Hand-over note after the visit to a specialist robot maker that sells through dealers and integrators.

They need a floor-standing six-axis industrial robot arm for machine tending and part handling. It will be a middle-priced machine: cost matters, but not ahead of reliability. Volume is 2,000 a year.

**Work**
- Payload 20 kg, centred 100 mm in front of the tool face. Off-centre grippers put up to 17 N·m on the last axis.
- Reach 1.65 m to the wrist centre.
- Speeds: 175°/s on the first three axes, 360°/s on the next two, 500°/s on the last.
- Travel: a whole turn at the base; shoulder 85° back and 135° forward; elbow 160° up and over, and 65° down from level; wrist tilt 105° each way; forearm and tool roll 360° each way.
- Return to a taught point within 0.05 mm.

**Fit**
- Arm no heavier than 300 kg, for the dealers' lifting gear.
- Base within 750 × 600 mm of floor, cable plugs not counted.
- It must drop onto the floor plates already in stock: three pairs of M16 bolts, 120° apart, at 206 and 240 mm from the first axis. Two 25 mm guide sleeves stand at the outer holes of the rear pairs.
- Tool face to ISO 9409-1-40-4-M6.
- Their own cabinet stands apart. It holds the drives and supplies 400 V motor power and 24 V.

**Conditions and service**
- Coolant spray and wash-down: IP67.
- Cables must not catch on fixtures.
- At least six user signals and one air line are wanted near the forearm.
- If power fails, every axis must hold. A fitter must be able to free each axis by hand.
- The arm must still know its position after a weekend switched off.

## Design

## What 20 kg at full stretch asks of each axis

The payload counts as 200 N, 185 mm ahead of the wrist centre. With the arm level, it acts 1.69 m from the shoulder: 338 N·m. The links add about 560 N·m (estimated masses of 42, 36, 8 and 6 kg at 0.33, 0.7, 1.1 and 1.5 m). Axis 1 carries no weight, only acceleration. Off-centre grippers move the payload up to 17 / 200 = 0.085 m sideways, so axis 4 must hold 200 × √(0.185² + 0.085²) = 41 N·m. The last axis's torque also reacts on the tilt, so axis 5 must hold 37 + 17 = 54 N·m.

| Axis | Static need, N·m | Motor × ratio, N·m | Rated / peak at joint, N·m | Weakest joint, N·m | Motor speed, rpm |
|---|---|---|---|---|---|
| 1 | – | 9.5 × 138 = 1,310 | 1,000 / 2,400 | 4,100 | 4,035 |
| 2 | 900 | 9.5 × 142 = 1,350 | 1,080 / 2,600 | 4,100 | 4,135 |
| 3 | 310 | 3.8 × 142 = 540 | 420 / 1,000 | 1,240 | 4,135 |
| 4 | 41 | 1.5 × 65 = 98 | 85 / 160 | 270 | 3,905 |
| 5 | 54 | 1.5 × 67.5 = 101 | 60 / 120 | 300 | 4,050 |
| 6 | 17 | 1.5 × 31.8 = 48 | 21 / 35 | 90 | 2,650 |

Rated values allow for losses and, on the wrist, for current limits in the drives. The reducers are rated at 1,100 N·m on axes 1 and 2, and 430 N·m on axis 3. "Weakest joint" is friction at 0.12. On axis 2 that is twelve M8 at 30 kN on a 191 mm circle: 12 × 30,000 × 0.12 × 0.0955 = 4,100 N·m.

## Where the weight goes

| Choice | Taken | Alternative | Why it loses |
|---|---|---|---|
| Shoulder | Motor and reducer alone | Spring balancer | 900 N·m is within the 1,080 rated; a balancer adds mass and wear |
| Lower arm | On one side | Fork round the elbow | Motor 3's cover ends 186 mm from the middle plane; a second cheek would stand outside it and need another bearing |
| Motors 5 and 6 | In the elbow, with shafts to the wrist | In the wrist | 6 kg × 9.81 × 0.8 m = 47 N·m more on axes 2 and 3, and cables would cross the rolling forearm |
| Cables | Through axes 1 to 3 | Loop outside | A loop catches on fixtures |

The shafts to the wrist cost some play, and they couple the wrist axes.

## Three big joints with a hole in the middle

Each of the first three joints uses a bought hollow cycloidal reducer of 36.75:1. Its angular-contact bearings are also the joint's bearing. A spur stage drives it from beside the hole. A steel tube with plastic liners leads the cables through the oil and leaves 36 mm clear.

On axis 1 the motor stands upright 146 mm behind the axis and drives through an idler. On axes 2 and 3 the motor lies on the joint's own axis. A countershaft 60.75 mm to one side carries its drive past a 34 mm gap, where the cables leave.

Screws carry torque by friction. A pilot centres each reducer, and a diamond pin sets its angle.

## A forearm that is also a shaft

The forearm turns in two 70 × 110 × 20 mm angular-contact bearings, 108 mm apart. The payload puts 200 × 706 / 108 = 1.3 kN on the rear one. Motor 4 drives it through two spur stages, 13:110 and 13:100.

Inside run a hollow shaft for axis 5 and a 12 mm shaft for axis 6. Motor 5 drives the first 16:72, motor 6 drives the second 26:62, and each shaft ends in a 1:1 spur pair. From there, three-start pinions drive face wheels of 45 and 40 teeth. The pinions miss the tilt axis by 20.5 mm and lie side by side, 64 mm apart. Hypoid pairs would do the same work but need dedicated cutting machines; these wheels can be milled. A mitre pair takes axis 6 round the corner to the tool flange.

## Pieces, materials and processes

The base, frame and lower arm are iron, for stiffness; the castings from the elbow outward are aluminium, to save weight far from the shoulder. Hollow links need cores, so they are sand cast. The two seats of the forearm's bearings must line up, so they are turned in one chucking.

| Pieces | Material | Process and what it asks |
|---|---|---|
| Base, frame, lower arm | Ductile iron | Sand cast, milled; stock on every seat |
| Elbow housing, elbow cover, gear case, forearm, wrist fork, base cover | Aluminium A356 | Sand cast, milled; forearm journals and gear case seats turned |
| Motor plates, wrist cover, spout cap | Aluminium 6061-T6 | Milled or turned |
| Gears, countershafts, long shafts | 16MnCr5 | Turned, teeth hobbed, milled or cut as threads, case-hardened, seats ground |
| Tilt housing, cartridges, cable tubes | Steel C45 | Turned; cartridges and tubes also ground |
| Tool flange, bevel shaft | 42CrMo4 | Turned, seats ground on the bevel shaft |
| Flat covers, brackets, retainers | Sheet steel | Laser cut, flat |
| Cable liners | PA6 | Injection moulded |
| Gaskets | NBR | Die cut |

Motors, reducers, bearings, seals, sockets and locating pins are bought. The motors have resolvers and 24 V brakes.

## Cables, air and oil

One harness runs from the rear connector box to the elbow. It is tied with each axis at mid-range, so the tightest stretch twists 127.5° in 160 mm, or 797°/m. I allow 850°/m for these loose strands. Eight user signals and a 6 mm air hose end at the elbow. No wire enters the forearm.

A resolver board with a battery keeps the turn counts. Six brake buttons lie under a screwed hatch. Each gear chamber has at least one plugged oil port, and lip seals keep the wrist motors' gear oil out of the forearm.

## Building and servicing it

1. Fit the idler and then the first reducer to the frame, and screw the frame to the base from below.
2. Add the second reducer and the lower arm, then the elbow housing with its reducer.
3. Build the gear case with forearm, shafts and wrist motors on a bench, and screw it on.
4. Load the wrist through its open side, set meshes and preloads with shims, and mount it.
5. Feed and tie the harness through the frame's hand hole and the arm's ports. Fit motors 1 and 2, and close the covers.
6. Fill with oil, test the brakes and calibrate.

## Check against the brief

- **Payload:** met for holding, as rated torque exceeds the static need on every axis. Gear life is to be tested, above all on the mitre pair, with about 970 MPa of contact stress estimated at rated torque, and on the forearm's 13-tooth pinion, with about 1,200 MPa.
- **Reach:** met; 150 + 700 + √(795² + 115²) = 1,653 mm.
- **Speeds:** met; alone, no axis needs more than 4,135 of its motor's 5,000 rpm, and the wrist's axes can also run together. Axes 4 and 5 add to motor 6's speed. With a 16:72 pair like motor 5's, axis 6 alone would take all of its 5,000 rpm, and the other two at 360°/s could add 270 and 3,600 rpm. With 26:62, all three axes together need (860 / 6 × 40 / 3 + 60) × 62 / 26 = 4,700 rpm, and at that speed (492 rad/s) 0.6 kW still gives 600 / 492 × 31.8 = 39 N·m before losses. Motor 5 needs 4,050 + 270 = 4,320 rpm at most.
- **Travel:** met at the joints; ±180°, −95/+155°, −180/+75°, ±400°, ±120° and ±400°. With the base at floor level, the elbow meets the floor before the shoulder reaches 135° forward, so that end of the travel is missed without a plinth. None is in the model yet; its height must be worked out, and the buyer asked.
- **Return within 0.05 mm:** missed when approached from both sides. Gear flanks stay as hardened, so each main mesh has 0.09 mm of play. On axis 1 that gives 2 × 0.09 / 48 / 36.75 × 1,738 = 0.18 mm at the tool face. On axis 5 the face wheel's 0.05 mm, at an effective radius of 45 × 5 / (2π) = 35.8 mm, adds 0.05 / 35.8 × 85 = 0.12 mm at the tool face. The cabinet's program must therefore bring each axis to a taught point from one side only, which costs some cycle time. Approach from one side is to be tested. Whether the buyer accepts this rule is open; if not, the flanks must be ground to cut the play, at a cost.
- **Mass:** to be tested by weighing; 272 kg is the target.
- **Floor space:** met; about 680 × 505 mm of 750 × 600.
- **Floor plate, tool face and cabinet supply:** met if the floor plate's sleeves stand no higher than 12 mm; 18 mm holes for six M16 at 206 and 240 mm, four M6 on 40 mm, 400 V and 24 V. The 25 mm sleeve seats are 12 mm deep, so the buyer must say how high the sleeves stand.
- **IP67:** to be tested. The elbow's foam strips and the access caps are EPDM, which swells in oily coolant, and must change to nitrile.
- **Cables, signals and air:** met; the cables run inside, and eight signals and one hose reach the elbow. How long the strands last at 797 of an assumed 850°/m must be tested.
- **Holding and hand release:** every motor has a brake and a button. The buttons need 24 V, and from the cabinet alone, hand release would be missed while that supply is dead. The arm must therefore come with a portable 24 V battery on a lead that fits the base's control socket, in place of the cabinet's plug; neither is in the model yet. The lead uses contacts 22 and 24 only and leaves the common release line open, so a brake is freed only while its button is pressed. Buttons 2 and 3 let the arm fall, so it must hang in a sling before either is pressed; 4 to 6 can let a gripped part swing down, so it must be taken out or propped first. Holding is to be tested; axis 2 needs 900 / 142 = 6.3 N·m at its motor, before losses. The brakes' torque isn't specified yet and must be.
- **Position kept:** to be tested; a battery keeps the turn counts, but how long it lasts is not yet settled; its capacity must be set against the board's draw.
- **Cost:** not costed; sand casting and milling at 2,000 a year must be priced before release.

Other weak spots: the reducers are small for their ratings, which their supplier must confirm. The end stops back up the controller's limits and won't survive a full-speed run undamaged. They must still halt the loaded arm, which has to be worked out and tested at full speed; stronger stops may add weight. At the peak side load the elbow's box may let the tool move about 0.4 mm, an estimate still to be tested.

## Stops unproven

The end stops in the model that follows are not yet proven to halt the loaded arm. They hold up release, because someone could be pinned or struck.

design.py (build123d, millimetres) builds the pieces and their assembly, and ends with product, the parts list, where each made piece names the folder of its shop programs. Its other words: bodies: what moves as one, the first standing still; joins: how the copies of a body hold; joints: a tree, each at 0 in the pose drawn; couples: gears, screws, belts and cables; followers: pushed along until they touch; order: each copy with the way it comes from, and how far; show: about six seconds of the product at work; stands: false if it is held, hung or bolted down; mounted: what a wall, door or bench holds; pushed: stays until it is moved on; yearly: how many are made in a year; spec: the ratings, loads, sizes and flows of such a product; drives: what moves each axis; tools: tool points with their payload; harnesses: wires and cables with their ends, holds and runs, cut to length. Part 1 of 5:

FILE: design.py
import functools
import math
from collections import defaultdict, namedtuple

from build123d import *


# ---------------------------------------------------------------- axes
SHOULDER_Z, SHOULDER_X = 445, 150
ARM_LENGTH, ELBOW_OFFSET, FOREARM_LENGTH, FLANGE_X = 700, 115, 795, 85
SHOULDER = (SHOULDER_X, SHOULDER_Z)

# ---------------------------------------------------------------- fits and threads
PRESS, SEAT, SLIP, BOND, LEAD_IN = 0.03, 0.01, 0.05, 0.2, 0.5
SHIM = 0.5  # nominal; each is picked at assembly to set a preload or a mesh
GASKET, SQUEEZED = 2, 1.6  # flat rubber, free and fitted
CORD, GROOVE_DEPTH, GROOVE_WIDTH = 2, 1.5, 2.7  # O-rings, ISO 3601-2
DOWEL_D, DOWEL_SUNK, DOWEL_PROUD = 5, 7, 5  # ISO 2338
DRIVE_PIN_D, DRIVE_PIN_SUNK = 10, 10  # half is pressed into a link, and half slides into its reducer's carrier
# A pilot or a round dowel locates each joint face, and a diamond pin clocks it: its head is relieved toward the first, so their distance may scatter.
Diamond = namedtuple("Diamond", "shank sunk head proud land")
DIAMOND_DOWEL = Diamond(DOWEL_D + 2 * SEAT, DOWEL_SUNK, DOWEL_D - 0.03, DOWEL_PROUD, 1.2)  # takes up 0.06 each way
DRIVE_PIN = Diamond(DRIVE_PIN_D + 2 * SEAT, DRIVE_PIN_SUNK, DRIVE_PIN_D - SLIP, DRIVE_PIN_SUNK, 3)  # with the pilot's play, 0.1 each way
MARK_D, MARK_DEPTH = 3, 0.8  # zero marks, a pair across each joint
EDGE_BREAK = 0.3  # on cut edges that a hand meets; on the castings it is cut but not drawn
ROOT_RADIUS = 1.5  # in a loaded milled corner
PITCH = {3: 0.5, 4: 0.7, 5: 0.8, 6: 1, 8: 1.25, 10: 1, 12: 1, 20: 1.5}
TAP_DRILL = {3: 2.5, 4: 3.3, 5: 4.2, 6: 5, 8: 6.8, 10: 9, 12: 11, 20: 18.5}
CLEAR = {3: 3.4, 4: 4.5, 5: 5.5, 6: 6.6, 8: 9, 16: 18}
HEAD = {3: 5.5, 4: 7, 5: 8.5, 6: 10, 8: 13}
KEY = {3: 2.5, 4: 3, 5: 4, 6: 5, 8: 6}

# ---------------------------------------------------------------- sketch and feature helpers
ADD, CUT, KEEP = Mode.ADD, Mode.SUBTRACT, Mode.INTERSECT
CENTRE = [(0, 0)]


def spot(axis, u, v, w):
    """The point at w along an axis and (u, v) across it: x has (y, z), y has (x, z), z has (x, y)."""
    return Vector({"x": (w, u, v), "y": (u, w, v), "z": (u, v, w)}[axis[-1]])


def sense(side):
    return -1 if side[0] == "-" else 1


def polar(radius, angle, about=(0, 0)):
    return about[0] + radius * math.cos(math.radians(angle)), about[1] + radius * math.sin(math.radians(angle))


def bolt_circle(d, count, start=0, about=(0, 0)):
    return [polar(d / 2, start + 360 * k / count, about) for k in range(count)]


def grid(width, height, about=(0, 0)):
    return [(about[0] + i * width / 2, about[1] + j * height / 2) for i, j in ((1, 1), (-1, 1), (-1, -1), (1, -1))]


def rect(u0, u1, v0, v1, r=0):
    return [(u0, v0, r), (u1, v0, r), (u1, v1, r), (u0, v1, r)]


def octagon(half, corner, about=(0, 0), r=0):
    quarter = [(half, half - corner, r), (half - corner, half, r)]
    return [p for k in range(4) for p in swung(quarter, 90 * k, about)]


def swung(corners, angle, to=(0, 0)):
    """Corners turned about the origin, then shifted."""
    c, s = polar(1, angle)
    return [(to[0] + c * u - s * v, to[1] + s * u + c * v, *rest) for u, v, *rest in corners]


def both_sides(corners):
    return [*corners, *[(-u, *rest) for u, *rest in corners[::-1]]]


def arch(inner, outer, middle, half, r):
    """A curved slot between two radii, which spans half an angle to each side of its middle."""
    def rim(radius):
        c, s = polar(1, half)
        return [(*polar(radius, middle - half), r), (*polar(radius / c, middle), radius - (r + 1) * c / s), (*polar(radius, middle + half), r)]
    return rim(outer) + rim(inner)[::-1]


def hull(circles):
    """The outline that a band makes round (u, v, radius) circles, listed counter-clockwise."""
    def outward(a, b):
        return math.degrees(math.atan2(b[1] - a[1], b[0] - a[0]) - math.acos((a[2] - b[2]) / math.dist(a[:2], b[:2])))

    corners = []
    for before, here, after in zip(circles[-1:] + circles, circles, circles[1:] + circles[:1]):
        half = (outward(here, after) - outward(before, here)) % 360 / 2
        corners.append((*polar(here[2] / math.cos(math.radians(half)), outward(before, here) + half, here), here[2]))
    return corners


def rounded_face(points, radii):
    """A flat face through corner points, each rounded by its radius."""
    stations = []
    for k, (p, r) in enumerate(zip(points, radii)):
        back, on = (points[k - 1] - p).normalized(), (points[(k + 1) % len(points)] - p).normalized()
        half = math.radians(back.get_angle(on)) / 2
        stations.append([p + back * (r / math.tan(half)), p + (back + on).normalized() * (r / math.sin(half) - r), p + on * (r / math.tan(half))] if r else [p])
    edges = []
    for here, there in zip(stations, stations[1:] + stations[:1]):
        if len(here) == 3:
            edges.append(Edge.make_three_point_arc(*here))
        if (there[0] - here[-1]).length > 1e-6:
            edges.append(Edge.make_line(here[-1], there[0]))
    return Face(Wire(edges))


def outline(axis, w, corners):
    """A sketch across an axis, from corners (u, v) or (u, v, radius)."""
    return rounded_face([spot(axis, c[0], c[1], w) for c in corners], [c[2] if len(c) > 2 else 0 for c in corners])


def circle(axis, w, d, at=(0, 0)):
    return Face(Wire.make_circle(d / 2, Plane(spot(axis, *at, w), x_dir=spot(axis, 1, 0, 0), z_dir=spot(axis, 0, 0, 1))))


def pad(axis, corners, a, b, mode=ADD):
    """Extrudes an outline from a to b."""
    return extrude(outline(axis, min(a, b), corners), abs(b - a), dir=spot(axis, 0, 0, 1), mode=mode)


def boss(axis, d, a, b, at=CENTRE, mode=ADD):
    """Extrudes a circle from a to b at each place."""
    return extrude([circle(axis, min(a, b), d, p) for p in at], abs(b - a), dir=spot(axis, 0, 0, 1), mode=mode)


def blend(axis, sections, mode=ADD):
    """Lofts through (w, corners) sections."""
    return loft([outline(axis, w, corners) for w, corners in sections], ruled=True, mode=mode)


def turned(axis, profile, at=(0, 0), mode=ADD):
    """Revolves (diameter, w) or (diameter, w, radius) corners."""
    half = rounded_face([spot(axis, at[0] + c[0] / 2, at[1], c[1]) for c in profile], [c[2] if len(c) > 2 else 0 for c in profile])
    return revolve(half, Axis(spot(axis, *at, 0), spot(axis, 0, 0, 1)), mode=mode)


def stepped(start, outside, inside=(), edge=LEAD_IN):
    """The profile of a shaft or hub from (diameter, up to) steps, with a lead-in at each end of shaft and bore."""
    def side(steps, inward):
        corners, w = [], start
        for d, to in steps:
            corners, w = corners + [(d, w), (d, to)], to
        (d0, w0), (d1, w1) = corners[0], corners[-1]
        first = [(d0 - 2 * edge * inward, w0), (d0, w0 + edge)] if d0 and edge else [(d0, w0)]
        last = [(d1, w1 - edge), (d1 - 2 * edge * inward, w1)] if d1 and edge else [(d1, w1)]
        return first + corners[1:-1] + last
    return side(outside, 1) + side(inside or [(0, outside[-1][1])], -1)[::-1]


# A machined feature: the side that the tool comes from, its places, its size, and its mouth and floor along that axis.
Cut = namedtuple("Cut", "kind side at d top floor")


def faced(side, level):
    return Cut("face", side, [], 0, level, level)


def edged(side, facing, level, floor):
    """A wall that is cut with the flank of the tool, down to a floor."""
    return Cut("edge", side, [], facing, level, floor)


def rooted(side, facing, level, floor):
    """The same with a bull-nose cutter, which leaves ROOT_RADIUS in the corner."""
    return Cut("root", side, [], facing, level, floor)


def grooved(side, at, d, top, floor):
    return Cut("groove", side, at, d, top, floor)


def bored(side, at, d, top, floor):
    """A bored or reamed seat with a lead-in."""
    return Cut("seat", side, at, d, top, floor)


def sunk(side, at, d, top, floor):
    """A flat-bottomed recess or counterbore."""
    return Cut("recess", side, at, d, top, floor)


def drilled(side, at, d, top, floor):
    return Cut("hole", side, at, d, top, floor)


def slotted(side, ends, d, top, floor):
    """One pass of an end mill between two places."""
    return Cut("slot", side, ends, d, top, floor)


def dowelled(side, at, top, depth, d=DOWEL_D):
    return Cut("dowel", side, at, d, top, top - sense(side) * depth)


def tapped(side, at, d, top, depth):
    return Cut("thread", side, at, d, top, top - sense(side) * depth)


def machine(cuts):
    """Cuts a table of seats, holes and threads into the part being built."""
    tools = []
    for kind, side, at, d, top, floor in cuts:
        if kind == "slot":
            (u0, u1), (v0, v1) = map(sorted, zip(*at))
            tools.append(pad(side, rect(u0 - d / 2, u1 + d / 2, v0 - d / 2, v1 + d / 2, d / 2), top, floor, Mode.PRIVATE))
            continue
        up = sense(side)
        wall = [(d, top), (d, floor)]
        if kind in ("seat", "dowel"):
            wall = [(d + 2 * LEAD_IN, top), (d, top - up * LEAD_IN), (d, floor)]
        if kind == "dowel":
            wall += [(d - 0.25, floor), (d - 0.25, floor - up)]
        if kind == "thread":
            wall += [(TAP_DRILL[d], floor), (TAP_DRILL[d], floor - up * 2 * PITCH[d])]
        tools += [turned(side, [(0, top), *wall, (0, wall[-1][1])], p, Mode.PRIVATE) for p in at]
    add(tools, mode=CUT)


# A thread that is drilled in a jig: the plane of its mouth, its size, its depth, and how much further its hole goes.
Slanted = namedtuple("Slanted", "mouth d depth further", defaults=[0])


def oil_port(point, out, wall):
    """An M10x1 hole for a flush plug, drilled through a wall into an oil chamber."""
    return Slanted(Plane(point, z_dir=out), 10, 11, max(wall - 9, 5))


def tap_slanted(holes):
    tools = []
    for mouth, d, depth, further in holes:
        floor, point = -depth - further - 2 * PITCH[d], 0.3 * TAP_DRILL[d] if further else 0
        profile = [(0, 0.5), (d, 0.5), (d, -depth), (TAP_DRILL[d], -depth), (TAP_DRILL[d], floor), (0, floor - point)]
        tools.append(turned("z", profile, mode=Mode.PRIVATE).moved(mouth.location))
    add(tools, mode=CUT)


def mark(mouths):
    """Spot-drills zero marks and breaks their mouths."""
    dot = turned("z", [(0, 0.5), (MARK_D + 2 * EDGE_BREAK + 1, 0.5), (MARK_D, -EDGE_BREAK), (MARK_D, -MARK_DEPTH), (0, -MARK_DEPTH - 0.3 * MARK_D)], mode=Mode.PRIVATE)
    add([dot.moved(mouth.location) for mouth in mouths], mode=CUT)


def radial(radius, angle, z):
    return Plane((*polar(radius, angle), z), z_dir=(*polar(1, angle), 0))


def threads(cuts, slanted=()):
    runs = [(c.d, spot(c.side, *p, c.top), spot(c.side, *p, c.floor)) for c in cuts if c.kind == "thread" for p in c.at]
    runs += [(d, mouth.origin, mouth.origin - mouth.z_dir * depth) for mouth, d, depth, _ in slanted]
    return [{"male": False, "d": d, "pitch": PITCH[d], "from": tuple(a), "to": tuple(b)} for d, a, b in runs]


# ---------------------------------------------------------------- gearing
# The flanks stay as hardened instead of being ground or lapped, so each mesh has play for the quench's warp: 0.09 at module 1.5, 0.06 below it,
# and 0.05 where shims set it. Wheels over 90 across are quenched in a press, and seats are ground with the gear held by its teeth
MAIN_BACKLASH, BACKLASH, SET_BACKLASH = 0.045, 0.03, 0.025  # off each tooth
Gear = namedtuple("Gear", "module teeth shift backlash", defaults=[0, BACKLASH])
MAIN_PINION, IDLER, CENTRE_WHEEL, MOTOR_GEAR, COUNTER_WHEEL = (Gear(1.5, teeth, 0, MAIN_BACKLASH) for teeth in (17, 57, 64, 40, 41))
ROLL_PINION, ROLL_WHEEL = Gear(0.8, 13, 0.3), Gear(0.8, 110, -0.3)
FOREARM_PINION, FOREARM_WHEEL = Gear(1.25, 13, 0.3), Gear(1.25, 100, -0.3)
SHAFT_PINION, SHAFT_WHEEL, WRIST_GEAR = Gear(1, 16, 0.3), Gear(1, 72, -0.3), Gear(1, 38)
SPIN_PINION, SPIN_WHEEL = Gear(1, 26), Gear(1, 62)  # for motor 6, on the same centres: axes 4 and 5 add to its speed
MITRE = Gear(2.5, 18, 0, SET_BACKLASH)
REDUCER_RATIO = 36.75


def centres(a, b):
    return a.module * (a.teeth + b.teeth) / 2


# ---------------------------------------------------------------- bought reducers and motors; heights count from the output face or flange
Reducer = namedtuple("Reducer", "carrier body flange seat length screw case_holes carrier_holes pin")
LARGE = Reducer(164, 174, 210, 50, 62, 8, bolt_circle(191, 12, 15), [polar(74, a) for a in range(60, 405, 15)], polar(74, 45))
SMALL_CASE_HOLES = [polar(73, a) for a in (-18, 18, *range(54, 324, 18))]  # the gaps clear the countershaft and the gear case's lowest screw
SMALL = Reducer(112, 130, 160, 48, 56, 6, SMALL_CASE_HOLES, bolt_circle(95, 16)[:9] + [polar(47.5, a) for a in (250, 290)], polar(47.5, 215))
SHOULDER_SCREWS = LARGE.carrier_holes[1:4] + LARGE.carrier_holes[8:21]  # those that the lower arm's walls leave within reach
FLANGE_FROM, SLEEVE_RISE, SLEEVE_SPIGOT, REDUCER_BORE = 30, 6, 54, 48
SLEEVE_HOLES = bolt_circle(68, 6)
Motor = namedtuple("Motor", "side length flange holes screw pilot shaft reach socket")
MAIN_MOTOR = Motor(118, 264, 14, 94, 8, 70, 24, 14, 16)
ELBOW_MOTOR = Motor(84, 156, 8, 70, 6, 70, 24, 14, 16)
WRIST_MOTOR = Motor(70, 150, 7, 54, 5, 40, 14, 12, 8)
SHANK = 22  # of a pinion, pressed into the motor's shaft

# ---------------------------------------------------------------- main joints
OUTPUT_1, OUTPUT_2, OUTPUT_3 = 188, -146, -138  # output faces of the reducers: z, y, y
WHEEL_1, WHEEL_2, WHEEL_3 = (face + unit.length + SLEEVE_RISE for face, unit in ((OUTPUT_1, LARGE), (OUTPUT_2, LARGE), (OUTPUT_3, SMALL)))
OIL_WALL, DRY_FROM, DRY_TO, POCKET_FLOOR, GEAR_FROM, PLATE_FROM, PLATE = 16, 24, 58, 66, 69, 84, 12  # from the centre wheel's face
MAIN_WIDTH, COUNTER_SEAT, CIRCLIP_AT = 12, 19, 62
TUBE_D, TUBE_BORE, TUBE_LENGTH, TUBE_SEAT = 45, 40, 104, 10
LINER_LENGTH, LINER_LIP, LINER_GRIP = 50, 2, 0.4
COUNTER_X = centres(MAIN_PINION, CENTRE_WHEEL)
IDLER_X = -centres(IDLER, CENTRE_WHEEL)
MOTOR_1_X = IDLER_X - centres(IDLER, MAIN_PINION)

# Bearings and seals: bore, outside, width
Ring = namedtuple("Ring", "bore outside width")
COUNTER_BEARING, IDLER_BEARING, ROLL_BEARING, ROLL_NEEDLES = Ring(15, 35, 11), Ring(17, 40, 12), Ring(10, 26, 8), Ring(12, 19, 16)
FOREARM_BEARING, SHAFT_BEARING, NEEDLE_CAGE = Ring(70, 110, 20), Ring(25, 37, 7), Ring(12, 18, 12)
PINION_BEARING, TILT_BEARING, BEVEL_BEARING, FORK_BEARING = Ring(12, 32, 10), Ring(45, 68, 12), Ring(25, 42, 9), Ring(25, 52, 20.6)
FLANGE_BEARING, TAIL_BEARING = Ring(17, 30, 7), Ring(15, 28, 7)
TUBE_SEAL, FOREARM_SEAL, SHAFT_SEAL, TILT_SEAL, FLANGE_SEAL = Ring(45, 55, 7), Ring(80, 110, 12), Ring(28, 35, 4), Ring(100, 112, 7), Ring(20, 30, 5)
CENTRE_SEAL = Ring(12, 18, 3)
ROLL_THRUST = Ring(5, 15, 1)  # thrust washer AS 0515
MESH_SHIM, PRELOAD_SHIM, MITRE_SHIM = Ring(42, 52, SHIM), Ring(45, 55, SHIM), Ring(15, 21, SHIM)  # DIN 988
CIRCLIP, SHAFT_CIRCLIP = Ring(30.2, 37, 1.5), Ring(31.8, 39, 1.5)  # DIN 472 for bores of 35 and 37, as they sit in their grooves
END_WASHER, TAIL_WASHER, SEALING_WASHER = Ring(6.4, 17, 3), Ring(5.5, 18, 2), Ring(5.2, 9, 1)  # DIN 7349, ISO 7094, DIN 7603
HARD_WASHER, BRACKET_WASHER = Ring(8.4, 16, 1.6), Ring(4.2, 8, 1)  # ISO 7089, DIN 7603


def housed(bearing):
    """The N7 bore that grips an outer ring."""
    return round(bearing.outside - 2 * SEAT, 2)


# ================================================================ base (origin: axis 1 on the floor)
DRUM_D, NECK_D, NECK_TOP, NECK_STEP = 402, 240, 244, 170
FEET, FOOT_HEIGHT, FOOT_HOLES = (0, 120, 240), 28, (206, 240)
SLEEVE_SEATS, SLEEVE_D, SLEEVE_DEPTH = [polar(FOOT_HOLES[1], a) for a in FEET[1:]], 25, 12  # H7, for the two guide sleeves of the floor plate
FOOT_PINHOLES = [p for a in FEET for p in swung([(210, -21), (210, 21)], a)]
RIBS = (28, 48, 68, 88, 108, 132, 152)
BOX_X, BOX_HALF, BOX_TOP, COVER_X = -282, 164, 189, -366
BOTTOM_D, BOTTOM_RECESS = 316, 9
BOTTOM_HOLES = bolt_circle(298, 18, 10)
BOX_HOLES = [(y, z) for y in (-140, 140) for z in (16, 166)] + [(0, 16), (60, 166)]
BRACKET_X, BRACKET_HOLES = -268, [(-140, 70), (140, 70)]
EARTH_STUD = (140, 100)
BASE_SCREWS, BASE_PIN = [(u, -v) for u, v in LARGE.carrier_holes], (LARGE.pin[0], -LARGE.pin[1])
NECK_PLUGS = [(-84, 230), (-58, 218), (72, 222)]  # angle, z
CAM_SCREW, SYNC_ANGLES = (-86, 190.5), (-122, -158)
BASE_MARKS = [radial(NECK_D / 2, SYNC_ANGLES[0], NECK_TOP - 4)]
BOX_SECTION = both_sides([(BOX_HALF, 0), (BOX_HALF, BOX_TOP - 15, 3), (BOX_HALF - 15, BOX_TOP, 3)])
BASE_CUTS = [
    faced("-z", 0),
    sunk("-z", CENTRE, BOTTOM_D + 2, 0, BOTTOM_RECESS),
    tapped("-z", BOTTOM_HOLES, 5, BOTTOM_RECESS, 12),
    bored("-z", SLEEVE_SEATS, SLEEVE_D, 0, SLEEVE_DEPTH),
    drilled("-z", [polar(r, a) for a in FEET for r in FOOT_HOLES], CLEAR[16], 0, FOOT_HEIGHT + 1),
    drilled("-z", FOOT_PINHOLES, 8, 0, FOOT_HEIGHT + 1),
    faced("-z", OUTPUT_1 - 16),
    faced("+z", NECK_TOP),
    Cut("spigot", "+z", [], NECK_D, NECK_TOP, NECK_STEP),
    bored("+z", CENTRE, LARGE.carrier, OUTPUT_1 + 3, OUTPUT_1),
    bored("+z", CENTRE, TUBE_SEAL.outside, OUTPUT_1, OUTPUT_1 - TUBE_SEAL.width),
    sunk("+z", CENTRE, REDUCER_BORE, OUTPUT_1 - TUBE_SEAL.width, OUTPUT_1 - 19),
    drilled("+z", BASE_SCREWS, CLEAR[8], OUTPUT_1, OUTPUT_1 - 17),
    dowelled("+z", [BASE_PIN], OUTPUT_1, DRIVE_PIN_SUNK + 0.5, DRIVE_PIN_D),
    faced("-x", BOX_X),
    tapped("-x", BOX_HOLES, 6, BOX_X, 10),
    sunk("-x", [*BRACKET_HOLES, EARTH_STUD], 18, BRACKET_X - 3, BRACKET_X),
    tapped("-x", [*BRACKET_HOLES, EARTH_STUD], 5, BRACKET_X, 14),
]
NECK_THREADS = [*[Slanted(radial(NECK_D / 2, *p), 10, 14) for p in NECK_PLUGS], Slanted(radial(NECK_D / 2, *CAM_SCREW), 8, 18)]


def around(shape, angles):
    return [shape.rotate(Axis.Z, a) for a in angles]


@functools.cache
def cast_base():
    with BuildPart() as box:
        pad("x", BOX_SECTION, BOX_X, -105)
        pad("y", [(-192, 190), (-146, 100), (-100, 100), (-100, 190)], -170, 170, CUT)
        turned("z", [(0, 122), (376, 122), (404, 190), (0, 190)], mode=CUT)  # way of the stop pin
        blend("z", [(BOX_TOP - 1, rect(-272, -212, 70, 130, 3)), (BOX_TOP + 4, rect(-270, -214, 72, 128, 3))])  # rating plate pad
    with BuildPart() as box_room:
        pad("x", both_sides([(154, 10, 5), (154, 170, 5), (145, 179, 5)]), BOX_X + 16, -110)
        pad("y", [(-203, 190), (-152, 90), (-100, 90), (-100, 190)], -170, 170, CUT)
        turned("z", [(0, 112), (392, 112), (425, 190), (0, 190)], mode=CUT)
        turned("z", [(0, 0), (BOTTOM_D + 60, 0), (BOTTOM_D + 24, 18), (0, 18)], mode=CUT)  # backs the seat of the bottom gasket
        pad("x", rect(-152, 152, 30, 156, 8), BOX_X, BOX_X + 17)
        for y in (-1, 1):
            pad("x", rect(128 * y, 170 * y, 56, 114, 6), BRACKET_X, BRACKET_X + 12, CUT)  # bracket lugs
    with BuildPart() as room:
        turned("z", [(0, 0), (280, 0), (280, 18), (376, 18, 5), (376, 93, 5), (349, 114, 5), (220, 144, 5), (220, 175, 4), (176, 175), (170, 172), (0, 172)])
        add(box_room.part)
        add(around(pad("z", rect(166, 260, -46, 46, 5), 0, 130, Mode.PRIVATE), FEET), mode=CUT)
        boss("z", 16, 0, 26, BOTTOM_HOLES, CUT)
    with BuildPart() as foot:
        pad("z", [(170, -68), (270, -38, 6), (270, 38, 6), (170, 68)], 0, FOOT_HEIGHT)
        for y in (-46, 34):
            pad("y", [(170, 20), (238, 20), (238, FOOT_HEIGHT + 2), (182, 123), (170, 123)], y, y + 12)  # gussets
    with BuildPart() as base:
        turned("z", [(0, 0), (DRUM_D, 0), (DRUM_D, 97, 4), (362, 122, 4), (250, 149, 4), (250, NECK_STEP), (NECK_D, NECK_STEP), (NECK_D, NECK_TOP), (220, NECK_TOP), (220, OUTPUT_1 + 3, 4), (0, OUTPUT_1 + 3)])
        add(box.part)
        add(around(foot.part, FEET))
        add(around(pad("z", rect(176, 280, -34, 34, 4), FOOT_HEIGHT, 140, Mode.PRIVATE), FEET), mode=CUT)
        rib = blend("x", [(122, both_sides([(10, 145), (4, 168, 2)])), (178, both_sides([(8, 118), (4, 129, 2)]))], Mode.PRIVATE)
        add(around(rib, [s * a for a in RIBS for s in (1, -1)]))
        block = blend("z", [(122, rect(156, 172, -12, 12, 2)), (138, rect(158, 170, -10, 10, 2))], Mode.PRIVATE)
        add(around(block, [a + side for a in FEET[1:] for side in (-12, 12)]))  # pads on the ribs over the rear feet
        pad("z", rect(-248, -236, -BOX_HALF - 5, BOX_HALF + 5, 3), 0, 8)  # lugs under the box
        pad("z", rect(BOX_X + 0.5, BOX_X + 9, -BOX_HALF - 4, BOX_HALF + 4, 3), 0, BOX_TOP - 19)  # flange beside the cover
        blend("z", [(118, rect(-194, -118, -22, 22, 4)), (143, rect(-199, -122, -8, 8, 4)), (166, rect(-204, -123, -6, 6, 4))])  # stop lug, a web from the neck to the box
        add(room.part, mode=CUT)
        pad("y", [(-256, 180), (-256, 141, 3), (-224, 123, 3), (-224, 180), (-231, 180), (-231, 136, 3), (-249, 146, 3), (-249, 180)], -4, 4)  # tie bridge
    return base.part


def make_base():
    with BuildPart() as base:
        add(cast_base())
        machine(BASE_CUTS)
        tap_slanted(NECK_THREADS)
        mark(BASE_MARKS)
    return base.part


# Rear cover of the connector box
COVER_WALL = 6
POWER_SOCKET, USER_SOCKET, HATCH = (100, 78), (-4, 78), (-104, 66)
SOCKET_PITCH, SOCKET_WINDOW = (83, 32), rect(-32.5, 32.5, -17.5, 17.5, 3)  # bulkhead housing of size 10B, EN 175301-801
SOCKET_HOLES = [p for c in (POWER_SOCKET, USER_SOCKET) for p in grid(*SOCKET_PITCH, c)]
SIGNAL_SOCKET, AIR_INLET = (-112, 124), (-48, 124)
SIGNAL_HOLES = [(-14, 124), (-80, 124), (-134, 124)]
HATCH_HOLES, HATCH_WINDOW = grid(70, 34, HATCH) + [(HATCH[0], HATCH[1] + dz) for dz in (-24, 24)], swung(rect(-28, 28, -18.5, 18.5, 6), 0, HATCH)
# Under the screwed hatch each brake button lies 4.5 deep in a finger hole of its own
BUTTONS, BUTTON_WELL = [(19 * i, 10 * j) for j in (1, -1) for i in (-1, 0, 1)], 14
BRAKE_BOARD, BRAKE_BOARD_HOLES, BRAKE_BOARD_X = (92, 60), (82, 50), COVER_X + 14
BOX_SCREW_SEAT, BOX_RIM = BOX_X - 8, BOX_X - SQUEEZED
COVER_EARTH, COVER_EARTH_X = (100, 128), COVER_X + 20
BASE_COVER_CUTS = [
    faced("+x", BOX_RIM),
    faced("+x", COVER_EARTH_X),
    drilled("+x", BOX_HOLES, CLEAR[6], BOX_RIM, BOX_SCREW_SEAT - 1),
    faced("-x", COVER_X),
    tapped("-x", SOCKET_HOLES + SIGNAL_HOLES, 4, COVER_X, COVER_WALL + 2),
    tapped("-x", HATCH_HOLES, 4, COVER_X, COVER_WALL + 2),
    drilled("-x", swung(BUTTONS, 0, HATCH), BUTTON_WELL, COVER_X, COVER_X + COVER_WALL + 1),
    drilled("-x", [SIGNAL_SOCKET, AIR_INLET], 24, COVER_X, COVER_X + COVER_WALL + 1),
]
BASE_COVER_THREADS = [*[Slanted(Plane((BRAKE_BOARD_X, *p), z_dir=(1, 0, 0)), 3, 8) for p in grid(*BRAKE_BOARD_HOLES, HATCH)],
                      Slanted(Plane((COVER_EARTH_X, *COVER_EARTH), z_dir=(1, 0, 0)), 5, 13)]


@functools.cache
def cast_base_cover():
    def roof(half, back):
        return [(BOX_RIM, -half), (BOX_RIM, half), (back, half), (back - 34, 0, 500), (back, -half)]

    with BuildPart() as cover:
        pad("x", BOX_SECTION, BOX_SCREW_SEAT, BOX_RIM)
        pad("x", rect(-170, 170, 0, 5), BOX_SCREW_SEAT, BOX_X, CUT)
        blend("x", [(COVER_X, rect(-160, 160, 27, 154, 6)), (BOX_SCREW_SEAT, rect(-161, 161, 25, 156, 6))])
        blend("z", [(175, roof(163, -386)), (BOX_TOP, roof(149, -378))])  # drip roof
        pad("z", rect(-374, BOX_SCREW_SEAT - 4, -146, 146, 8), 174, 182, CUT)
        for y in (-160, 154):
            pad("z", rect(COVER_X, BOX_SCREW_SEAT, y, y + 6), 146, 176)  # cheeks under the roof
        blend("x", [(COVER_X + COVER_WALL, rect(-154, 154, 33, 148, 4)), (BOX_X, rect(-155, 155, 31, 150, 4))], CUT)
        boss("x", 9, COVER_X + 1, BRAKE_BOARD_X, grid(*BRAKE_BOARD_HOLES, HATCH))
        boss("x", 14, COVER_X + 1, COVER_EARTH_X, [COVER_EARTH])
        for centre in (POWER_SOCKET, USER_SOCKET):
            pad("x", swung(SOCKET_WINDOW, 0, centre), COVER_X, COVER_X + COVER_WALL, CUT)
    return cover.part


def make_base_cover():
    with BuildPart() as cover:
        add(cast_base_cover())
        machine(BASE_COVER_CUTS)
        tap_slanted(BASE_COVER_THREADS)
    return cover.part


# ================================================================ frame (origin: axis 1 on the floor)
FRAME_SEAT, FRAME_UNDER, FRAME_DECK, MOTOR_1_Z = OUTPUT_1 + LARGE.seat, 246, 282, 325
BARREL_D, BARREL_Y = 250, -70
SEAT_2, PLATE_2 = OUTPUT_2 + LARGE.seat, WHEEL_2 + PLATE_FROM
PLATE_2_D, PLATE_2_HOLES = 216, bolt_circle(194, 6, 30)
COUNTER_2 = (SHOULDER_X + COUNTER_X, SHOULDER_Z)
MOTOR_1 = (MOTOR_1_X, 0)
STOP_PIN_X, STOP_PIN_D, STOP_PIN_END, STOP_PIVOT = 172, 26, 148, 268
SPOUT, SPOUT_D, SPOUT_Y, SPOUT_HOLES = (8, 372), 72, 100, bolt_circle(60, 4, 45)
IDLER_BOSS, TIE_BRIDGES = 290, [((12, 334), 90, 0), ((67, 406), 32, -26)]  # middle, slope and y of each bridge
LEAD_WINDOW = rect(40, 66, -22, 22, 4)  # under the sockets in a main motor's flange
PAD_TOP = 586
EYE, EYE_WINDOW, EYE_Y, EYE_CHAMFER = [(-16, 450), (-12, 562, 38), (122, 574), (122, 540)], [(2, 484, 5), (4, 546, 20), (66, 548, 6)], (-10, 6), 0.5  # lifting eye
FRAME_MARKS = [radial(122, SYNC_ANGLES[0], FRAME_UNDER + 3), Plane((SHOULDER_X, -57, PAD_TOP))]
CHIN_ROWS = [(FRAME_UNDER, 204, 80), (290, 204, 66), (372, 240, 14)]  # z, front, motor side


def countershaft_cuts(centre, wheel, end):
    """Seats of a cable tube and a countershaft, and the pocket of the motor's gear pair. The pinion's room ends short of the reducer's O-ring."""
    counter = [(centre[0] + COUNTER_X, centre[1])]
    return [
        bored("-y", [centre], TUBE_D, wheel + OIL_WALL, wheel + DRY_FROM + 3),
        sunk("+y", [centre], 67, wheel + PLATE_FROM, wheel + POCKET_FLOOR),
        sunk("+y", counter, 67, wheel + PLATE_FROM, wheel + POCKET_FLOOR),
        bored("+y", counter, housed(COUNTER_BEARING), wheel + POCKET_FLOOR, wheel + COUNTER_SEAT),
        sunk("+y", counter, 30.5, wheel + COUNTER_SEAT, end),
        grooved("+y", counter, CIRCLIP.outside, wheel + CIRCLIP_AT + CIRCLIP.width + 0.1, wheel + CIRCLIP_AT),
    ]


FRAME_CUTS = [
    faced("-z", FRAME_SEAT),
    bored("-z", CENTRE, LARGE.body, FRAME_SEAT, WHEEL_1 - 3),
    sunk("-z", CENTRE, 108, WHEEL_1 - 3, WHEEL_1 + OIL_WALL),
    bored("-z", CENTRE, TUBE_D, WHEEL_1 + OIL_WALL, FRAME_DECK + 3),
    tapped("-z", LARGE.case_holes, 8, FRAME_SEAT, 18),
    faced("+z", MOTOR_1_Z),
    faced("+z", PAD_TOP),
    bored("+z", [MOTOR_1], MAIN_MOTOR.pilot, MOTOR_1_Z, MOTOR_1_Z - 5),
    sunk("+z", [MOTOR_1], 34, MOTOR_1_Z - 5, WHEEL_1 + 12),
    tapped("+z", grid(MAIN_MOTOR.holes, MAIN_MOTOR.holes, MOTOR_1), 8, MOTOR_1_Z, 16),
    sunk("+z", [(IDLER_X, 0)], 24, MOTOR_1_Z, IDLER_BOSS),
    bored("+z", [(IDLER_X, 0)], 20, IDLER_BOSS, WHEEL_1 + 14),
    faced("-y", SEAT_2),
    bored("-y", [SHOULDER], LARGE.body, SEAT_2, WHEEL_2 + OIL_WALL),
    tapped("-y", swung(LARGE.case_holes, 0, SHOULDER), 8, SEAT_2, 17),
    sunk("+y", [SHOULDER], PLATE_2_D + 2 * SLIP, PLATE_2 + PLATE, PLATE_2),
    *countershaft_cuts(SHOULDER, WHEEL_2, WHEEL_2 + OIL_WALL - 5),
    tapped("+y", swung(PLATE_2_HOLES, 0, SHOULDER), 8, PLATE_2, 16),
    faced("+y", SPOUT_Y),
    tapped("+y", swung(SPOUT_HOLES, 0, SPOUT), 4, SPOUT_Y, 10),
    bored("+x", [(0, STOP_PIVOT)], 10 - 2 * SEAT, 204, 144),
]
# Axis 1 is filled and sucked empty through one port while the other vents; axis 2 is filled above and drained below
FRAME_PORTS = [*[oil_port((-120, s * MAIN_MOTOR.side / 2, WHEEL_1 + 7), (0, s, 0), 20) for s in (-1, 1)],
               *[oil_port(spot("y", *polar(105.5, a, SHOULDER), WHEEL_2 - 1), spot("y", *polar(1, a), 0), 19) for a in (90, -60)]]


@functools.cache
def cast_frame():
    def flank(inset):
        return [(-56 + inset, 270), (-56 + inset, 421 - inset / 2), (66 + inset, 536 - inset / 2), (150, 445), (150, 270)]

    with BuildPart() as room:
        pad("y", [(-46, FRAME_DECK, 5), (-46, 412, 5), (66, 518, 5), (150, 445), (136, 330, 5), (136, FRAME_DECK, 5)], -38, -4)
        pad("y", [(-46, FRAME_DECK, 5), (-46, 408, 5), (12, 462, 5), (22, 392, 20), (70, 332, 20), (136, 308, 5), (136, FRAME_DECK, 5)], -5, 38)
        turned("y", [(0, WHEEL_2 + DRY_FROM), (226, WHEEL_2 + DRY_FROM, 5), (226, PLATE_2 - 12, 5), (0, PLATE_2 - 12)], SHOULDER)
        pad("z", rect(-196, -40, -40, 40, 6), FRAME_DECK, MOTOR_1_Z - 12)
        pad("z", swung(LEAD_WINDOW, 0, MOTOR_1), 300, MOTOR_1_Z)
        pad("y", swung(arch(42, 82, 205, 55, 8), 0, SHOULDER), -10, PLATE_2 + 3)  # hand hole to the harness, under the motor plate
        boss("y", 48, 30, SPOUT_Y, [SPOUT])
        boss("z", 52, 270, MOTOR_1_Z, [MOTOR_1], CUT)
        boss("z", 34, 270, IDLER_BOSS + 2, [(IDLER_X, 0)], CUT)
        boss("y", 48, -60, 10, [COUNTER_2], CUT)
        for middle, slope, y in TIE_BRIDGES:
            boss("y", 9, -60, 40, swung([(-15, 0), (15, 0)], slope, middle), CUT)
            pad("y", swung(rect(-15, 15, -3.5, 3.5), slope, middle), y - 4, y + 4, CUT)
        pad("y", swung(rect(-43, COUNTER_X + 60, -43, 43, 42), 0, SHOULDER), WHEEL_2 + DRY_TO, 10, CUT)
    with BuildPart() as eye:
        pad("y", EYE, *EYE_Y)
        pad("y", EYE_WINDOW, *EYE_Y, CUT)
        chamfer(eye.faces().filter_by(Axis.Y).edges(), EYE_CHAMFER)  # spares hand and sling
    with BuildPart() as frame:
        turned("z", [(0, FRAME_SEAT), (LARGE.flange, FRAME_SEAT), (LARGE.flange, FRAME_UNDER), (244, FRAME_UNDER), (244, 252, 3), (214, FRAME_DECK, 3), (0, FRAME_DECK)])
        pad("z", octagon(59, 10, MOTOR_1, 2), FRAME_UNDER, MOTOR_1_Z)
        pad("y", [(-207, 262), (-174, FRAME_UNDER), (-207, FRAME_UNDER)], -60, 60, CUT)
        pad("z", rect(-95, -30, -49, 47), 270, MOTOR_1_Z - 3)
        pad("z", rect(-95, -74, -27, 27, 3), MOTOR_1_Z - 4, MOTOR_1_Z)
        blend("y", [(-58, flank(20)), (-42, flank(0)), (40, flank(0)), (48, flank(8))])
        blend("z", [(z, [(60, -56), (x - 20, -56), (x, -36), (x, y - 20), (x - 20, y), (60, y - (x - 80) / 5)]) for z, x, y in CHIN_ROWS])
        turned("y", [(0, SEAT_2), (LARGE.flange, SEAT_2), (LARGE.flange + 2, BARREL_Y, 3), (BARREL_D, BARREL_Y, 4), (BARREL_D, PLATE_2 + PLATE, 4), (0, PLATE_2 + PLATE)], SHOULDER)
        turned("y", [(0, PLATE_2 + 2), (PLATE_2_D - 4, PLATE_2 + 2), (PLATE_2_D - 4, PLATE_2 + PLATE), (228, PLATE_2 + PLATE), (290, 90), (0, 90)], SHOULDER, CUT)  # motor cup
        pad("z", [(70, 18), (24, 50), (150, 50), (150, 18)], 470, 560, CUT)
        pad("y", [(112, 560), (120, PAD_TOP, 4), (166, PAD_TOP, 4), (180, 560)], -62, 12)  # calibration pad
        pad("y", EYE_WINDOW, *EYE_Y, CUT)
        add(eye.part)
        boss("y", 20, -18, 14, [(78, 556)])
        pad("y", swung(arch(100, 117, 208, 24, 3), 0, SHOULDER), SEAT_2 + 3, BARREL_Y + 2)  # lip over the stop block
        pad("y", [(8, 358, 2), (44, 384, 2), (84, 350), (150, 326), (150, 270, 2), (100, 270, 2), (96, 318, 4), (38, 314, 2)], -100, -50)  # stop block of axis 2
        turned("y", [(0, 30), (SPOUT_D - 6, 30), (SPOUT_D - 6, SPOUT_Y - 22), (SPOUT_D, SPOUT_Y - 18), (SPOUT_D, SPOUT_Y), (0, SPOUT_Y)], SPOUT)
        add(room.part, mode=CUT)
        pad("z", [(0, -48), (-112, -48, 30), (-165, -16, 12), (-165, 16, 12), (-112, 48, 30), (0, 48)], WHEEL_1 - 3, WHEEL_1 + OIL_WALL - 1, CUT)  # idler chamber
        pad("z", rect(IDLER_X - 27, -40, -27, 27, 20), WHEEL_1, WHEEL_1 + OIL_WALL + 1, CUT)  # room over its hub
        pad("z", rect(IDLER_X - 13.5, -60, -14, 14, 13), WHEEL_1 - 5.5, WHEEL_1, CUT)  # and under its cap
        blend("z", [(FRAME_UNDER, rect(STOP_PIN_X - 15, STOP_PIN_X + 15, -20, 20, 8)), (STOP_PIVOT + 20, rect(STOP_PIN_X - 14, STOP_PIN_X + 14, -18, 18, 8))], CUT)  # the stop pin swings here
    return frame.part


def make_frame():
    with BuildPart() as frame:
        add(cast_frame())
        machine(FRAME_CUTS)
        tap_slanted(FRAME_PORTS)
        mark(FRAME_MARKS)
    return frame.part


# ================================================================ lower arm (origin: on axis 2, in the robot's middle plane)
ARM_FACE, ARM_RIM, ARM_WALL, HUB_WEB = -220, -190, 8, 16
ARM_ROWS = [(20, 91, 63, -122), (120, 88, 62, -104), (390, 78, 55, -104), (560, 71, 50, -112), (612, 69, 49, -136), (678, 67, 48, -136)]  # z, half width, half face, inner y
EQUIPMENT_BOSSES = grid(114, 198, (0, 311))
DRESS_BOSSES = [(-26, 568), (24, 537)]
BOSS_FACE = ARM_FACE - 6
CABLE_BRACKETS, CABLE_BRACKET_Y = [(56, 172), (42, 471)], -200  # span of the screws, z
CABLE_BRACKET_HOLES = [(s * span / 2, z) for span, z in CABLE_BRACKETS for s in (-1, 1)]
BRACKET_SCREW_SEAT = ARM_FACE + 6
PORTS, PORT_Y, PORT_WINDOW, PORT_RECESS = (222, 458), -110, rect(-17, 17, -29, 29, 8), rect(-30, 30, -43, 43, 11)
PORT_SCREWS = grid(45, 38) + [(0, -35), (0, 35)]
PORT_HOLES = [p for z in PORTS for p in swung(PORT_SCREWS, 0, (0, z))]
ACCESS_D, ARM_RECESS, ARM_PAD_X = 15, 11, 88
ARM_CUTS = [
    sunk("+y", CENTRE, LARGE.body + 3, -118, OUTPUT_2 + 3),
    bored("+y", CENTRE, LARGE.carrier, OUTPUT_2 + 3, OUTPUT_2),
    bored("+y", [(0, ARM_LENGTH)], SMALL.carrier, OUTPUT_3 + 3, OUTPUT_3),
    *[cut for z, face, unit, holes in ((0, OUTPUT_2, LARGE, SHOULDER_SCREWS), (ARM_LENGTH, OUTPUT_3, SMALL, SMALL.carrier_holes)) for cut in (
        dowelled("+y", swung([unit.pin], 0, (0, z)), face, DRIVE_PIN_SUNK + 0.5, DRIVE_PIN_D),
        bored("+y", [(0, z)], TUBE_SEAL.outside, face, face - TUBE_SEAL.width),
        sunk("+y", [(0, z)], REDUCER_BORE, face - TUBE_SEAL.width, face - HUB_WEB - 4),
        drilled("+y", swung(holes, 0, (0, z)), CLEAR[8], face, face - HUB_WEB - 1),
        sunk("-y", swung(holes, 0, (0, z)), ACCESS_D, ARM_FACE, face - HUB_WEB))],
    faced("+y", PORT_Y),
    tapped("+y", PORT_HOLES, 4, PORT_Y, 10),
    faced("-y", BOSS_FACE),
    tapped("-y", EQUIPMENT_BOSSES, 8, BOSS_FACE, 10),
    tapped("-y", DRESS_BOSSES, 6, BOSS_FACE, 8),
    drilled("-y", CABLE_BRACKET_HOLES, CLEAR[4], BRACKET_SCREW_SEAT, CABLE_BRACKET_Y + 1),
    sunk("-y", CABLE_BRACKET_HOLES, 8.5, BOSS_FACE, BRACKET_SCREW_SEAT),
    faced("+x", ARM_PAD_X),
    tapped("+x", [(-158, 233)], 6, ARM_PAD_X, 6),
]
# Dampers: centre of the joint, radius, angle of the pad's face from the arm's line, y
DAMPER_PADS = [(0, 152, 20, -88), (ARM_LENGTH, 124, 24, -108)]
DAMPER_THREADS = [Slanted(Plane(spot("y", *polar(radius, line + s * angle, (0, z)), y), z_dir=spot("y", *polar(1, line + s * (angle + 90)), 0)), 6, 10)
                  for (z, radius, angle, y), line in zip(DAMPER_PADS, (90, -90)) for s in (-1, 1)]
ARM_MARKS = [Plane((0, -80, polar(DAMPER_PADS[0][1] + 18, DAMPER_PADS[0][2])[0])), Plane((0, OUTPUT_3 - 2, ARM_LENGTH + 68))]


def arm_section(half, face, inner, wall=0):
    lean = wall * 0.45
    return both_sides([(face - lean, ARM_FACE + wall, 3), (half - 4 - wall, ARM_RIM - 4 + lean, 3), (half - wall, -163, 20), (half - 1 - wall, min(inner - 12, -128) - lean, 3), (half - 24 - lean, inner - wall, 3)])


@functools.cache
def cast_lower_arm():
    elbow = (0, ARM_LENGTH)

    def recesses(wall):
        return [rect(-13 - wall, 13 + wall, 200 - wall, 424 + wall, 13 + wall), arch(54 - wall, 84 + wall, 90, 36 + wall, 12 + wall), rect(-34 - wall, 34 + wall, 637 - wall, 677 + wall, 20 + wall)]

    with BuildPart() as room:
        blend("z", [(28, arm_section(91, 63, -140, ARM_WALL)), (100, arm_section(88, 62, -140, ARM_WALL)), *[(z + 6, arm_section(*row, ARM_WALL)) for z, *row in ARM_ROWS[1:3]], *[(z - 6, arm_section(*row, ARM_WALL)) for z, *row in ARM_ROWS[3:]]])
        turned("y", [(0, -150), (108, -150), (108, -204, 5), (60, ARM_FACE + ARM_WALL), (0, ARM_FACE + ARM_WALL)])
        pad("y", rect(-30, 30, 630, ARM_LENGTH + 30, 30), ARM_FACE + ARM_WALL, -150)
        boss("y", 196, OUTPUT_2 - HUB_WEB - 1, -100, mode=CUT)
        boss("y", 130, OUTPUT_3 - HUB_WEB - 1, -100, [elbow], CUT)
        for corners in recesses(7):
            pad("y", corners, ARM_FACE, ARM_FACE + 18, CUT)
        boss("y", 14, ARM_FACE, CABLE_BRACKET_Y, CABLE_BRACKET_HOLES, CUT)
        for z in PORTS:
            pad("y", rect(-37, 37, z - 50, z + 50, 14), PORT_Y - 8, -100, CUT)
    with BuildPart() as arm:
        blend("z", [(z, arm_section(*row)) for z, *row in ARM_ROWS])
        turned("y", [(0, -118), (188, -118), (186, -150), (184, ARM_RIM, 2), (171, ARM_RIM, 2), (168, OUTPUT_2 - HUB_WEB - 1, 2), (0, OUTPUT_2 - HUB_WEB - 1)])
        turned("y", [(0, -160), (128, -160), (125, -210, 5), (62, ARM_FACE, 60), (0, ARM_FACE)])  # cable dome of the shoulder
        turned("y", [(0, OUTPUT_3 + 3), (136, OUTPUT_3 + 3), (136, -176, 10), (128, ARM_RIM, 2), (116, ARM_RIM, 2), (114, OUTPUT_3 - HUB_WEB - 1, 1), (0, OUTPUT_3 - HUB_WEB - 1)], elbow)
        blend("y", [(y, rect(-r, r, 620, ARM_LENGTH + r, r)) for y, r in ((ARM_FACE, 30), (ARM_FACE + 2, 34), (ARM_FACE + 6, 36), (-150, 39))])  # cable dome of the elbow
        boss("y", 2 * 108, -118, -90, mode=CUT)
        for z, radius, angle, y in DAMPER_PADS:
            way = -1 if z else 1
            pad("y", both_sides([(*polar(r, way * (90 - angle), (0, z)), 3) for r in (radius - 16, radius + 18)]), -138 if z else -110, y + 14)  # stop lugs
        for p in EQUIPMENT_BOSSES + DRESS_BOSSES + CABLE_BRACKET_HOLES[:2]:
            turned("y", [(0, BOSS_FACE), (22, BOSS_FACE), (27, -206 if p in EQUIPMENT_BOSSES else -216), (0, -206 if p in EQUIPMENT_BOSSES else -216)], p)
        pad("x", rect(-182, -134, 196, 270, 4), 78, ARM_PAD_X)  # calibration pad
        add(room.part, mode=CUT)
        for corners in recesses(0):
            pad("y", corners, ARM_FACE, ARM_FACE + ARM_RECESS, CUT)
        for z in PORTS:
            pad("y", swung(PORT_RECESS, 0, (0, z)), PORT_Y, -100, CUT)
            pad("y", swung(PORT_WINDOW, 0, (0, z)), PORT_Y - 12, PORT_Y, CUT)
    return arm.part


def make_lower_arm():
    with BuildPart() as arm:
        add(cast_lower_arm())
        machine(ARM_CUTS)
        tap_slanted(DAMPER_THREADS)
        mark(ARM_MARKS)
    return arm.part


# ================================================================ elbow (origin: on axis 3, in the robot's middle plane)
ELBOW_FACE, COVER_SEAM, ROOF_SEAM, ROOF_X, ELBOW_SIDE, BULGE_Y = -86, -60, 30, -15, 116, 186
CASE_X, CASE_Z, CASE_FRONT, NOSE_END = 72, 43, 151, 298  # the gear case is parted from the housing at CASE_X
SEAT_3, PLATE_3 = OUTPUT_3 + SMALL.seat, WHEEL_3 + PLATE_FROM
FOREARM_AXIS = (0, ELBOW_OFFSET)
ROLL_SHAFT_ANGLE, MOTOR_ANGLES = 55, (175, 212, 328)
ROLL_SHAFT = polar(centres(FOREARM_PINION, FOREARM_WHEEL), ROLL_SHAFT_ANGLE, FOREARM_AXIS)
MOTOR_4 = polar(centres(ROLL_PINION, ROLL_WHEEL), MOTOR_ANGLES[0], ROLL_SHAFT)
MOTOR_5, MOTOR_6 = (polar(centres(SHAFT_PINION, SHAFT_WHEEL), a, FOREARM_AXIS) for a in MOTOR_ANGLES[1:])
CHAMBER_FROM, CHAMBER_TO = CASE_X + PLATE, 143
ROLL_FLOOR = CHAMBER_TO + ROLL_NEEDLES.width + 2  # the countershaft's thrust washer lies here, behind its needle bearing
REAR_BEARING_X, FRONT_BEARING_X = 156, 264

CASE_HOLES, CASE_POCKET, CASE_SCREW_SEAT, SPOT_FACE = [(-76, 52), (-60, 208), (97, 212), (99, 128), (97, 60)], 126, 124, 17
CASE_DOWELS = [(-69, 188), (100, 146)]
PLATE_4 = [(-56, CASE_Z + 0.5, 6), (56, CASE_Z + 0.5, 6), (88, 76, 11), (88, 140, 20), (95, 160, 11), (95, 192, 11), (66, 228, 11), (-38, 228, 11), (-52, 190, 20), (-79, 160, 11), (-79, 70, 11)]
POCKET_4 = [(1.5 * y - 0.5 * u, 1.5 * z - 0.5 * v, 11) for (y, z, _), (u, v, _) in zip(PLATE_4, (PLATE_4[-1], PLATE_4[2]))] + PLATE_4[2:]  # runs out below
PLATE_4_HOLES = [(-70, 146), (-30, 220), (8, 221), (80, 131), (79, 84), (33, 51), (-33, 51), (-71, 90)]
PLATE_4_DOWELS = [(-52, 172), (78, 106)]  # keep the two bearings of the roll countershaft in line
TOWER = rect(-44, 106, -42, 42, 10)  # carries motor 3 and its countershaft
PLATE_3_HOLES, PLATE_3_DOWELS = [(97, 30), (97, -30)], [(-24, -36), (84, -36)]  # the dowels set the centres of motor 3's mesh
# Deck, cheek and ceiling close a box round the wrist motors, which carries the gear case to the tower and the reducer's seat
DECK, CHEEK, CEILING, BOX_BACK = (44, 54), (92, 104), (215, 225), 15
COVER_SCREWS = [((-116, 204), 150, COVER_SEAM), ((-125, 80), 185, COVER_SEAM), ((-78, -22), 200, COVER_SEAM),  # place, the way that its scallop opens, and its seam
                ((104, -91), -68, ROOF_SEAM)]  # under the chin
COVER_FLANGE, SCALLOP_D = 8, 23
COVER_STRIP, COVER_GAP, CASE_STRIP, CASE_GAP = 4, 2.7, 2, 1.5  # sponge strips between milled faces, in the cover's seam and in the joint under the gear case
ROOF_SCREW, ROOF_SHOULDER, ROOF_THREAD, ROOF_LUG = (1, 227.5), 10, 9.5, 22  # its shoulder stops on the cover when the strip is squeezed
ROOF_RECESS, ROOF_FLOOR = (-52, ROOF_SEAM + COVER_GAP - ROOF_SHOULDER), 222
SIDE_SCREWS, SIDE_POST = [(61, 190), (61, 100)], 108
EQUIPMENT_PADS, PAD_FACE = [(-69, 189), (-69, 109), (97, 189)], ELBOW_FACE - 2
USER_OUTLET, AIR_OUTLET, CHIN_X = (8, -64), (-34, -64), 135
LEDGE = (121, -62)  # corner of the floor under the gear case's lowest screw pocket
TIE_POST, TIE_SLOPE = (-37, 0), 155


def elbow_profile(inset=0, front=None):
    i, f = inset, inset if front is None else front
    return [(-128 + i, 224 - i, 32 - i), (30, 237 - i, 200), (CASE_FRONT - f, 232 - i, 8), (CASE_FRONT - f, 24, 10), (CHIN_X - f, -16, 10), (CHIN_X - f, -88 + i * 0.6, 12),
            (75, -112 + i, 30), (-76 + i * 0.7, -68 + i * 0.8, 30), (-112 + i, 42 + i * 0.5, 4), (-136 + i, 64 + i * 0.5, 4), (-140 + i, 128, 10)]


@functools.cache
def elbow_body(wall=0):
    """The outside of housing, gear case and cover together, or the room inside that wall."""
    w = wall
    with BuildPart() as body:
        blend("y", [(ELBOW_FACE + 2 * w, elbow_profile(19, 10 + w)), (COVER_SEAM - 1 + w, elbow_profile(w)), (102 - w / 2, elbow_profile(2 + w, w)), (ELBOW_SIDE - w, elbow_profile(12 + w / 2, 14 + w / 2))])
        blend("y", [(96, [(-114 + w, 66 - w, 14), (66 - w, 88 - w, 8), (80 - w, -107 + w, 8), (-73 + w, -65 + w, 28)]),
                    (BULGE_Y - 10 - w / 2, [(-104 + w, 52 - w, 14), (40 - w, 56 - w, 8), (40 - w, -84 + w, 8), (-70 + w, -56 + w, 28)]),
                    (BULGE_Y - w, [(-95 + w, 42 - w, 12), (30 - w, 46 - w, 8), (30 - w, -76 + w, 8), (-65 + w, -51 + w, 24)])])  # bulge over motor 3
    return body.part


def scallop(at, angle, seam, d, start):
    """The finger-shaped hollow behind a cover screw."""
    rows = ((seam + start, 0), (seam + 36, 0), (seam + 74, 24))
    return blend("y", [(y, swung(rect(out + 2 - d / 2, out + 30 + d / 2, -d / 2, d / 2, d / 2 - 0.5), angle, at)) for y, out in rows], Mode.PRIVATE)


@functools.cache
def elbow_shell():
    with BuildPart() as room:
        add(elbow_body(5))
        add([scallop(*screw, SCALLOP_D + 10, ELBOW_FACE - COVER_SEAM) for screw in COVER_SCREWS], mode=CUT)
    with BuildPart() as shell:
        add(elbow_body())
        add(room.part, mode=CUT)
        add([scallop(*screw, SCALLOP_D, COVER_FLANGE) for screw in COVER_SCREWS], mode=CUT)
    return shell.part


def roof_lug(a, b):
    """The boss under the cover's roof that takes the roof screw, from a to b past the seam."""
    return boss("y", ROOF_LUG, ROOF_SEAM + a, ROOF_SEAM + b, [ROOF_SCREW], Mode.PRIVATE) & pad("z", rect(-20, 20, 0, 60), 200, 232, Mode.PRIVATE)


def cover_side(gap):
    """All that lies on the cover's side of its seam."""
    with BuildPart() as side:
        pad("z", [(-200, COVER_SEAM + gap), (ROOF_X - gap, COVER_SEAM + gap), (ROOF_X - gap, ROOF_SEAM + gap), (200, ROOF_SEAM + gap), (200, 220), (-200, 220)], -150, 300)
        pad("y", rect(CASE_X - gap, 400, CASE_Z - gap, 300), -200, 220, CUT)
    return side.part


HOUSING_CUTS = [
    faced("-y", SEAT_3),
    bored("-y", CENTRE, SMALL.body, SEAT_3, WHEEL_3 - 4),
    sunk("-y", CENTRE, 103, WHEEL_3 - 4, WHEEL_3 + OIL_WALL),
    tapped("-y", SMALL.case_holes, 6, SEAT_3, 16),
    tapped("-y", EQUIPMENT_PADS[:2], 6, PAD_FACE, 7),
    faced("+y", PLATE_3),
    *countershaft_cuts((0, 0), WHEEL_3, WHEEL_3 - 4.5),
    dowelled("+y", PLATE_3_DOWELS, PLATE_3, DOWEL_SUNK),
    *[faced("+y", level) for level in (SIDE_POST, ROOF_SEAM)],
    edged("+y", "-x", ROOF_X, COVER_SEAM),
    faced("+y", COVER_SEAM),
    *[tapped("+y", [at], 6, seam, 10) for at, _, seam in COVER_SCREWS],
    tapped("+y", SIDE_SCREWS, 6, SIDE_POST, 14),
    drilled("+y", [ROOF_SCREW], CLEAR[6], ROOF_SEAM, ROOF_RECESS[1] - 0.5),
    faced("+x", CASE_FRONT),
    rooted("+x", "+z", CASE_Z - CASE_GAP, CASE_X),
    faced("+x", CASE_X),
    dowelled("+x", CASE_DOWELS, CASE_X, DOWEL_SUNK),
    tapped("+x", [USER_OUTLET], 20, CHIN_X + 3, 12),
    tapped("+x", [AIR_OUTLET], 12, CHIN_X + 3, 12),
]
CASE_THREADS = [Slanted(Plane((CASE_X, *p), z_dir=(1, 0, 0)), 8, 19) for p in CASE_HOLES]
TOWER_THREADS = [Slanted(Plane(spot("y", *p, PLATE_3), z_dir=(0, 1, 0)), 6, 15) for p in grid(ELBOW_MOTOR.holes, ELBOW_MOTOR.holes) + PLATE_3_HOLES]
ELBOW_PLUGS = [polar(53, a) for a in (193, 260)]  # fill and drain of axis 3, under the cover
ELBOW_PORTS = [oil_port(spot("y", *p, WHEEL_3 + DRY_FROM), (0, 1, 0), 16) for p in ELBOW_PLUGS]
HOUSING_MARKS = [Plane((0, ELBOW_FACE, 90), z_dir=(0, -1, 0))]
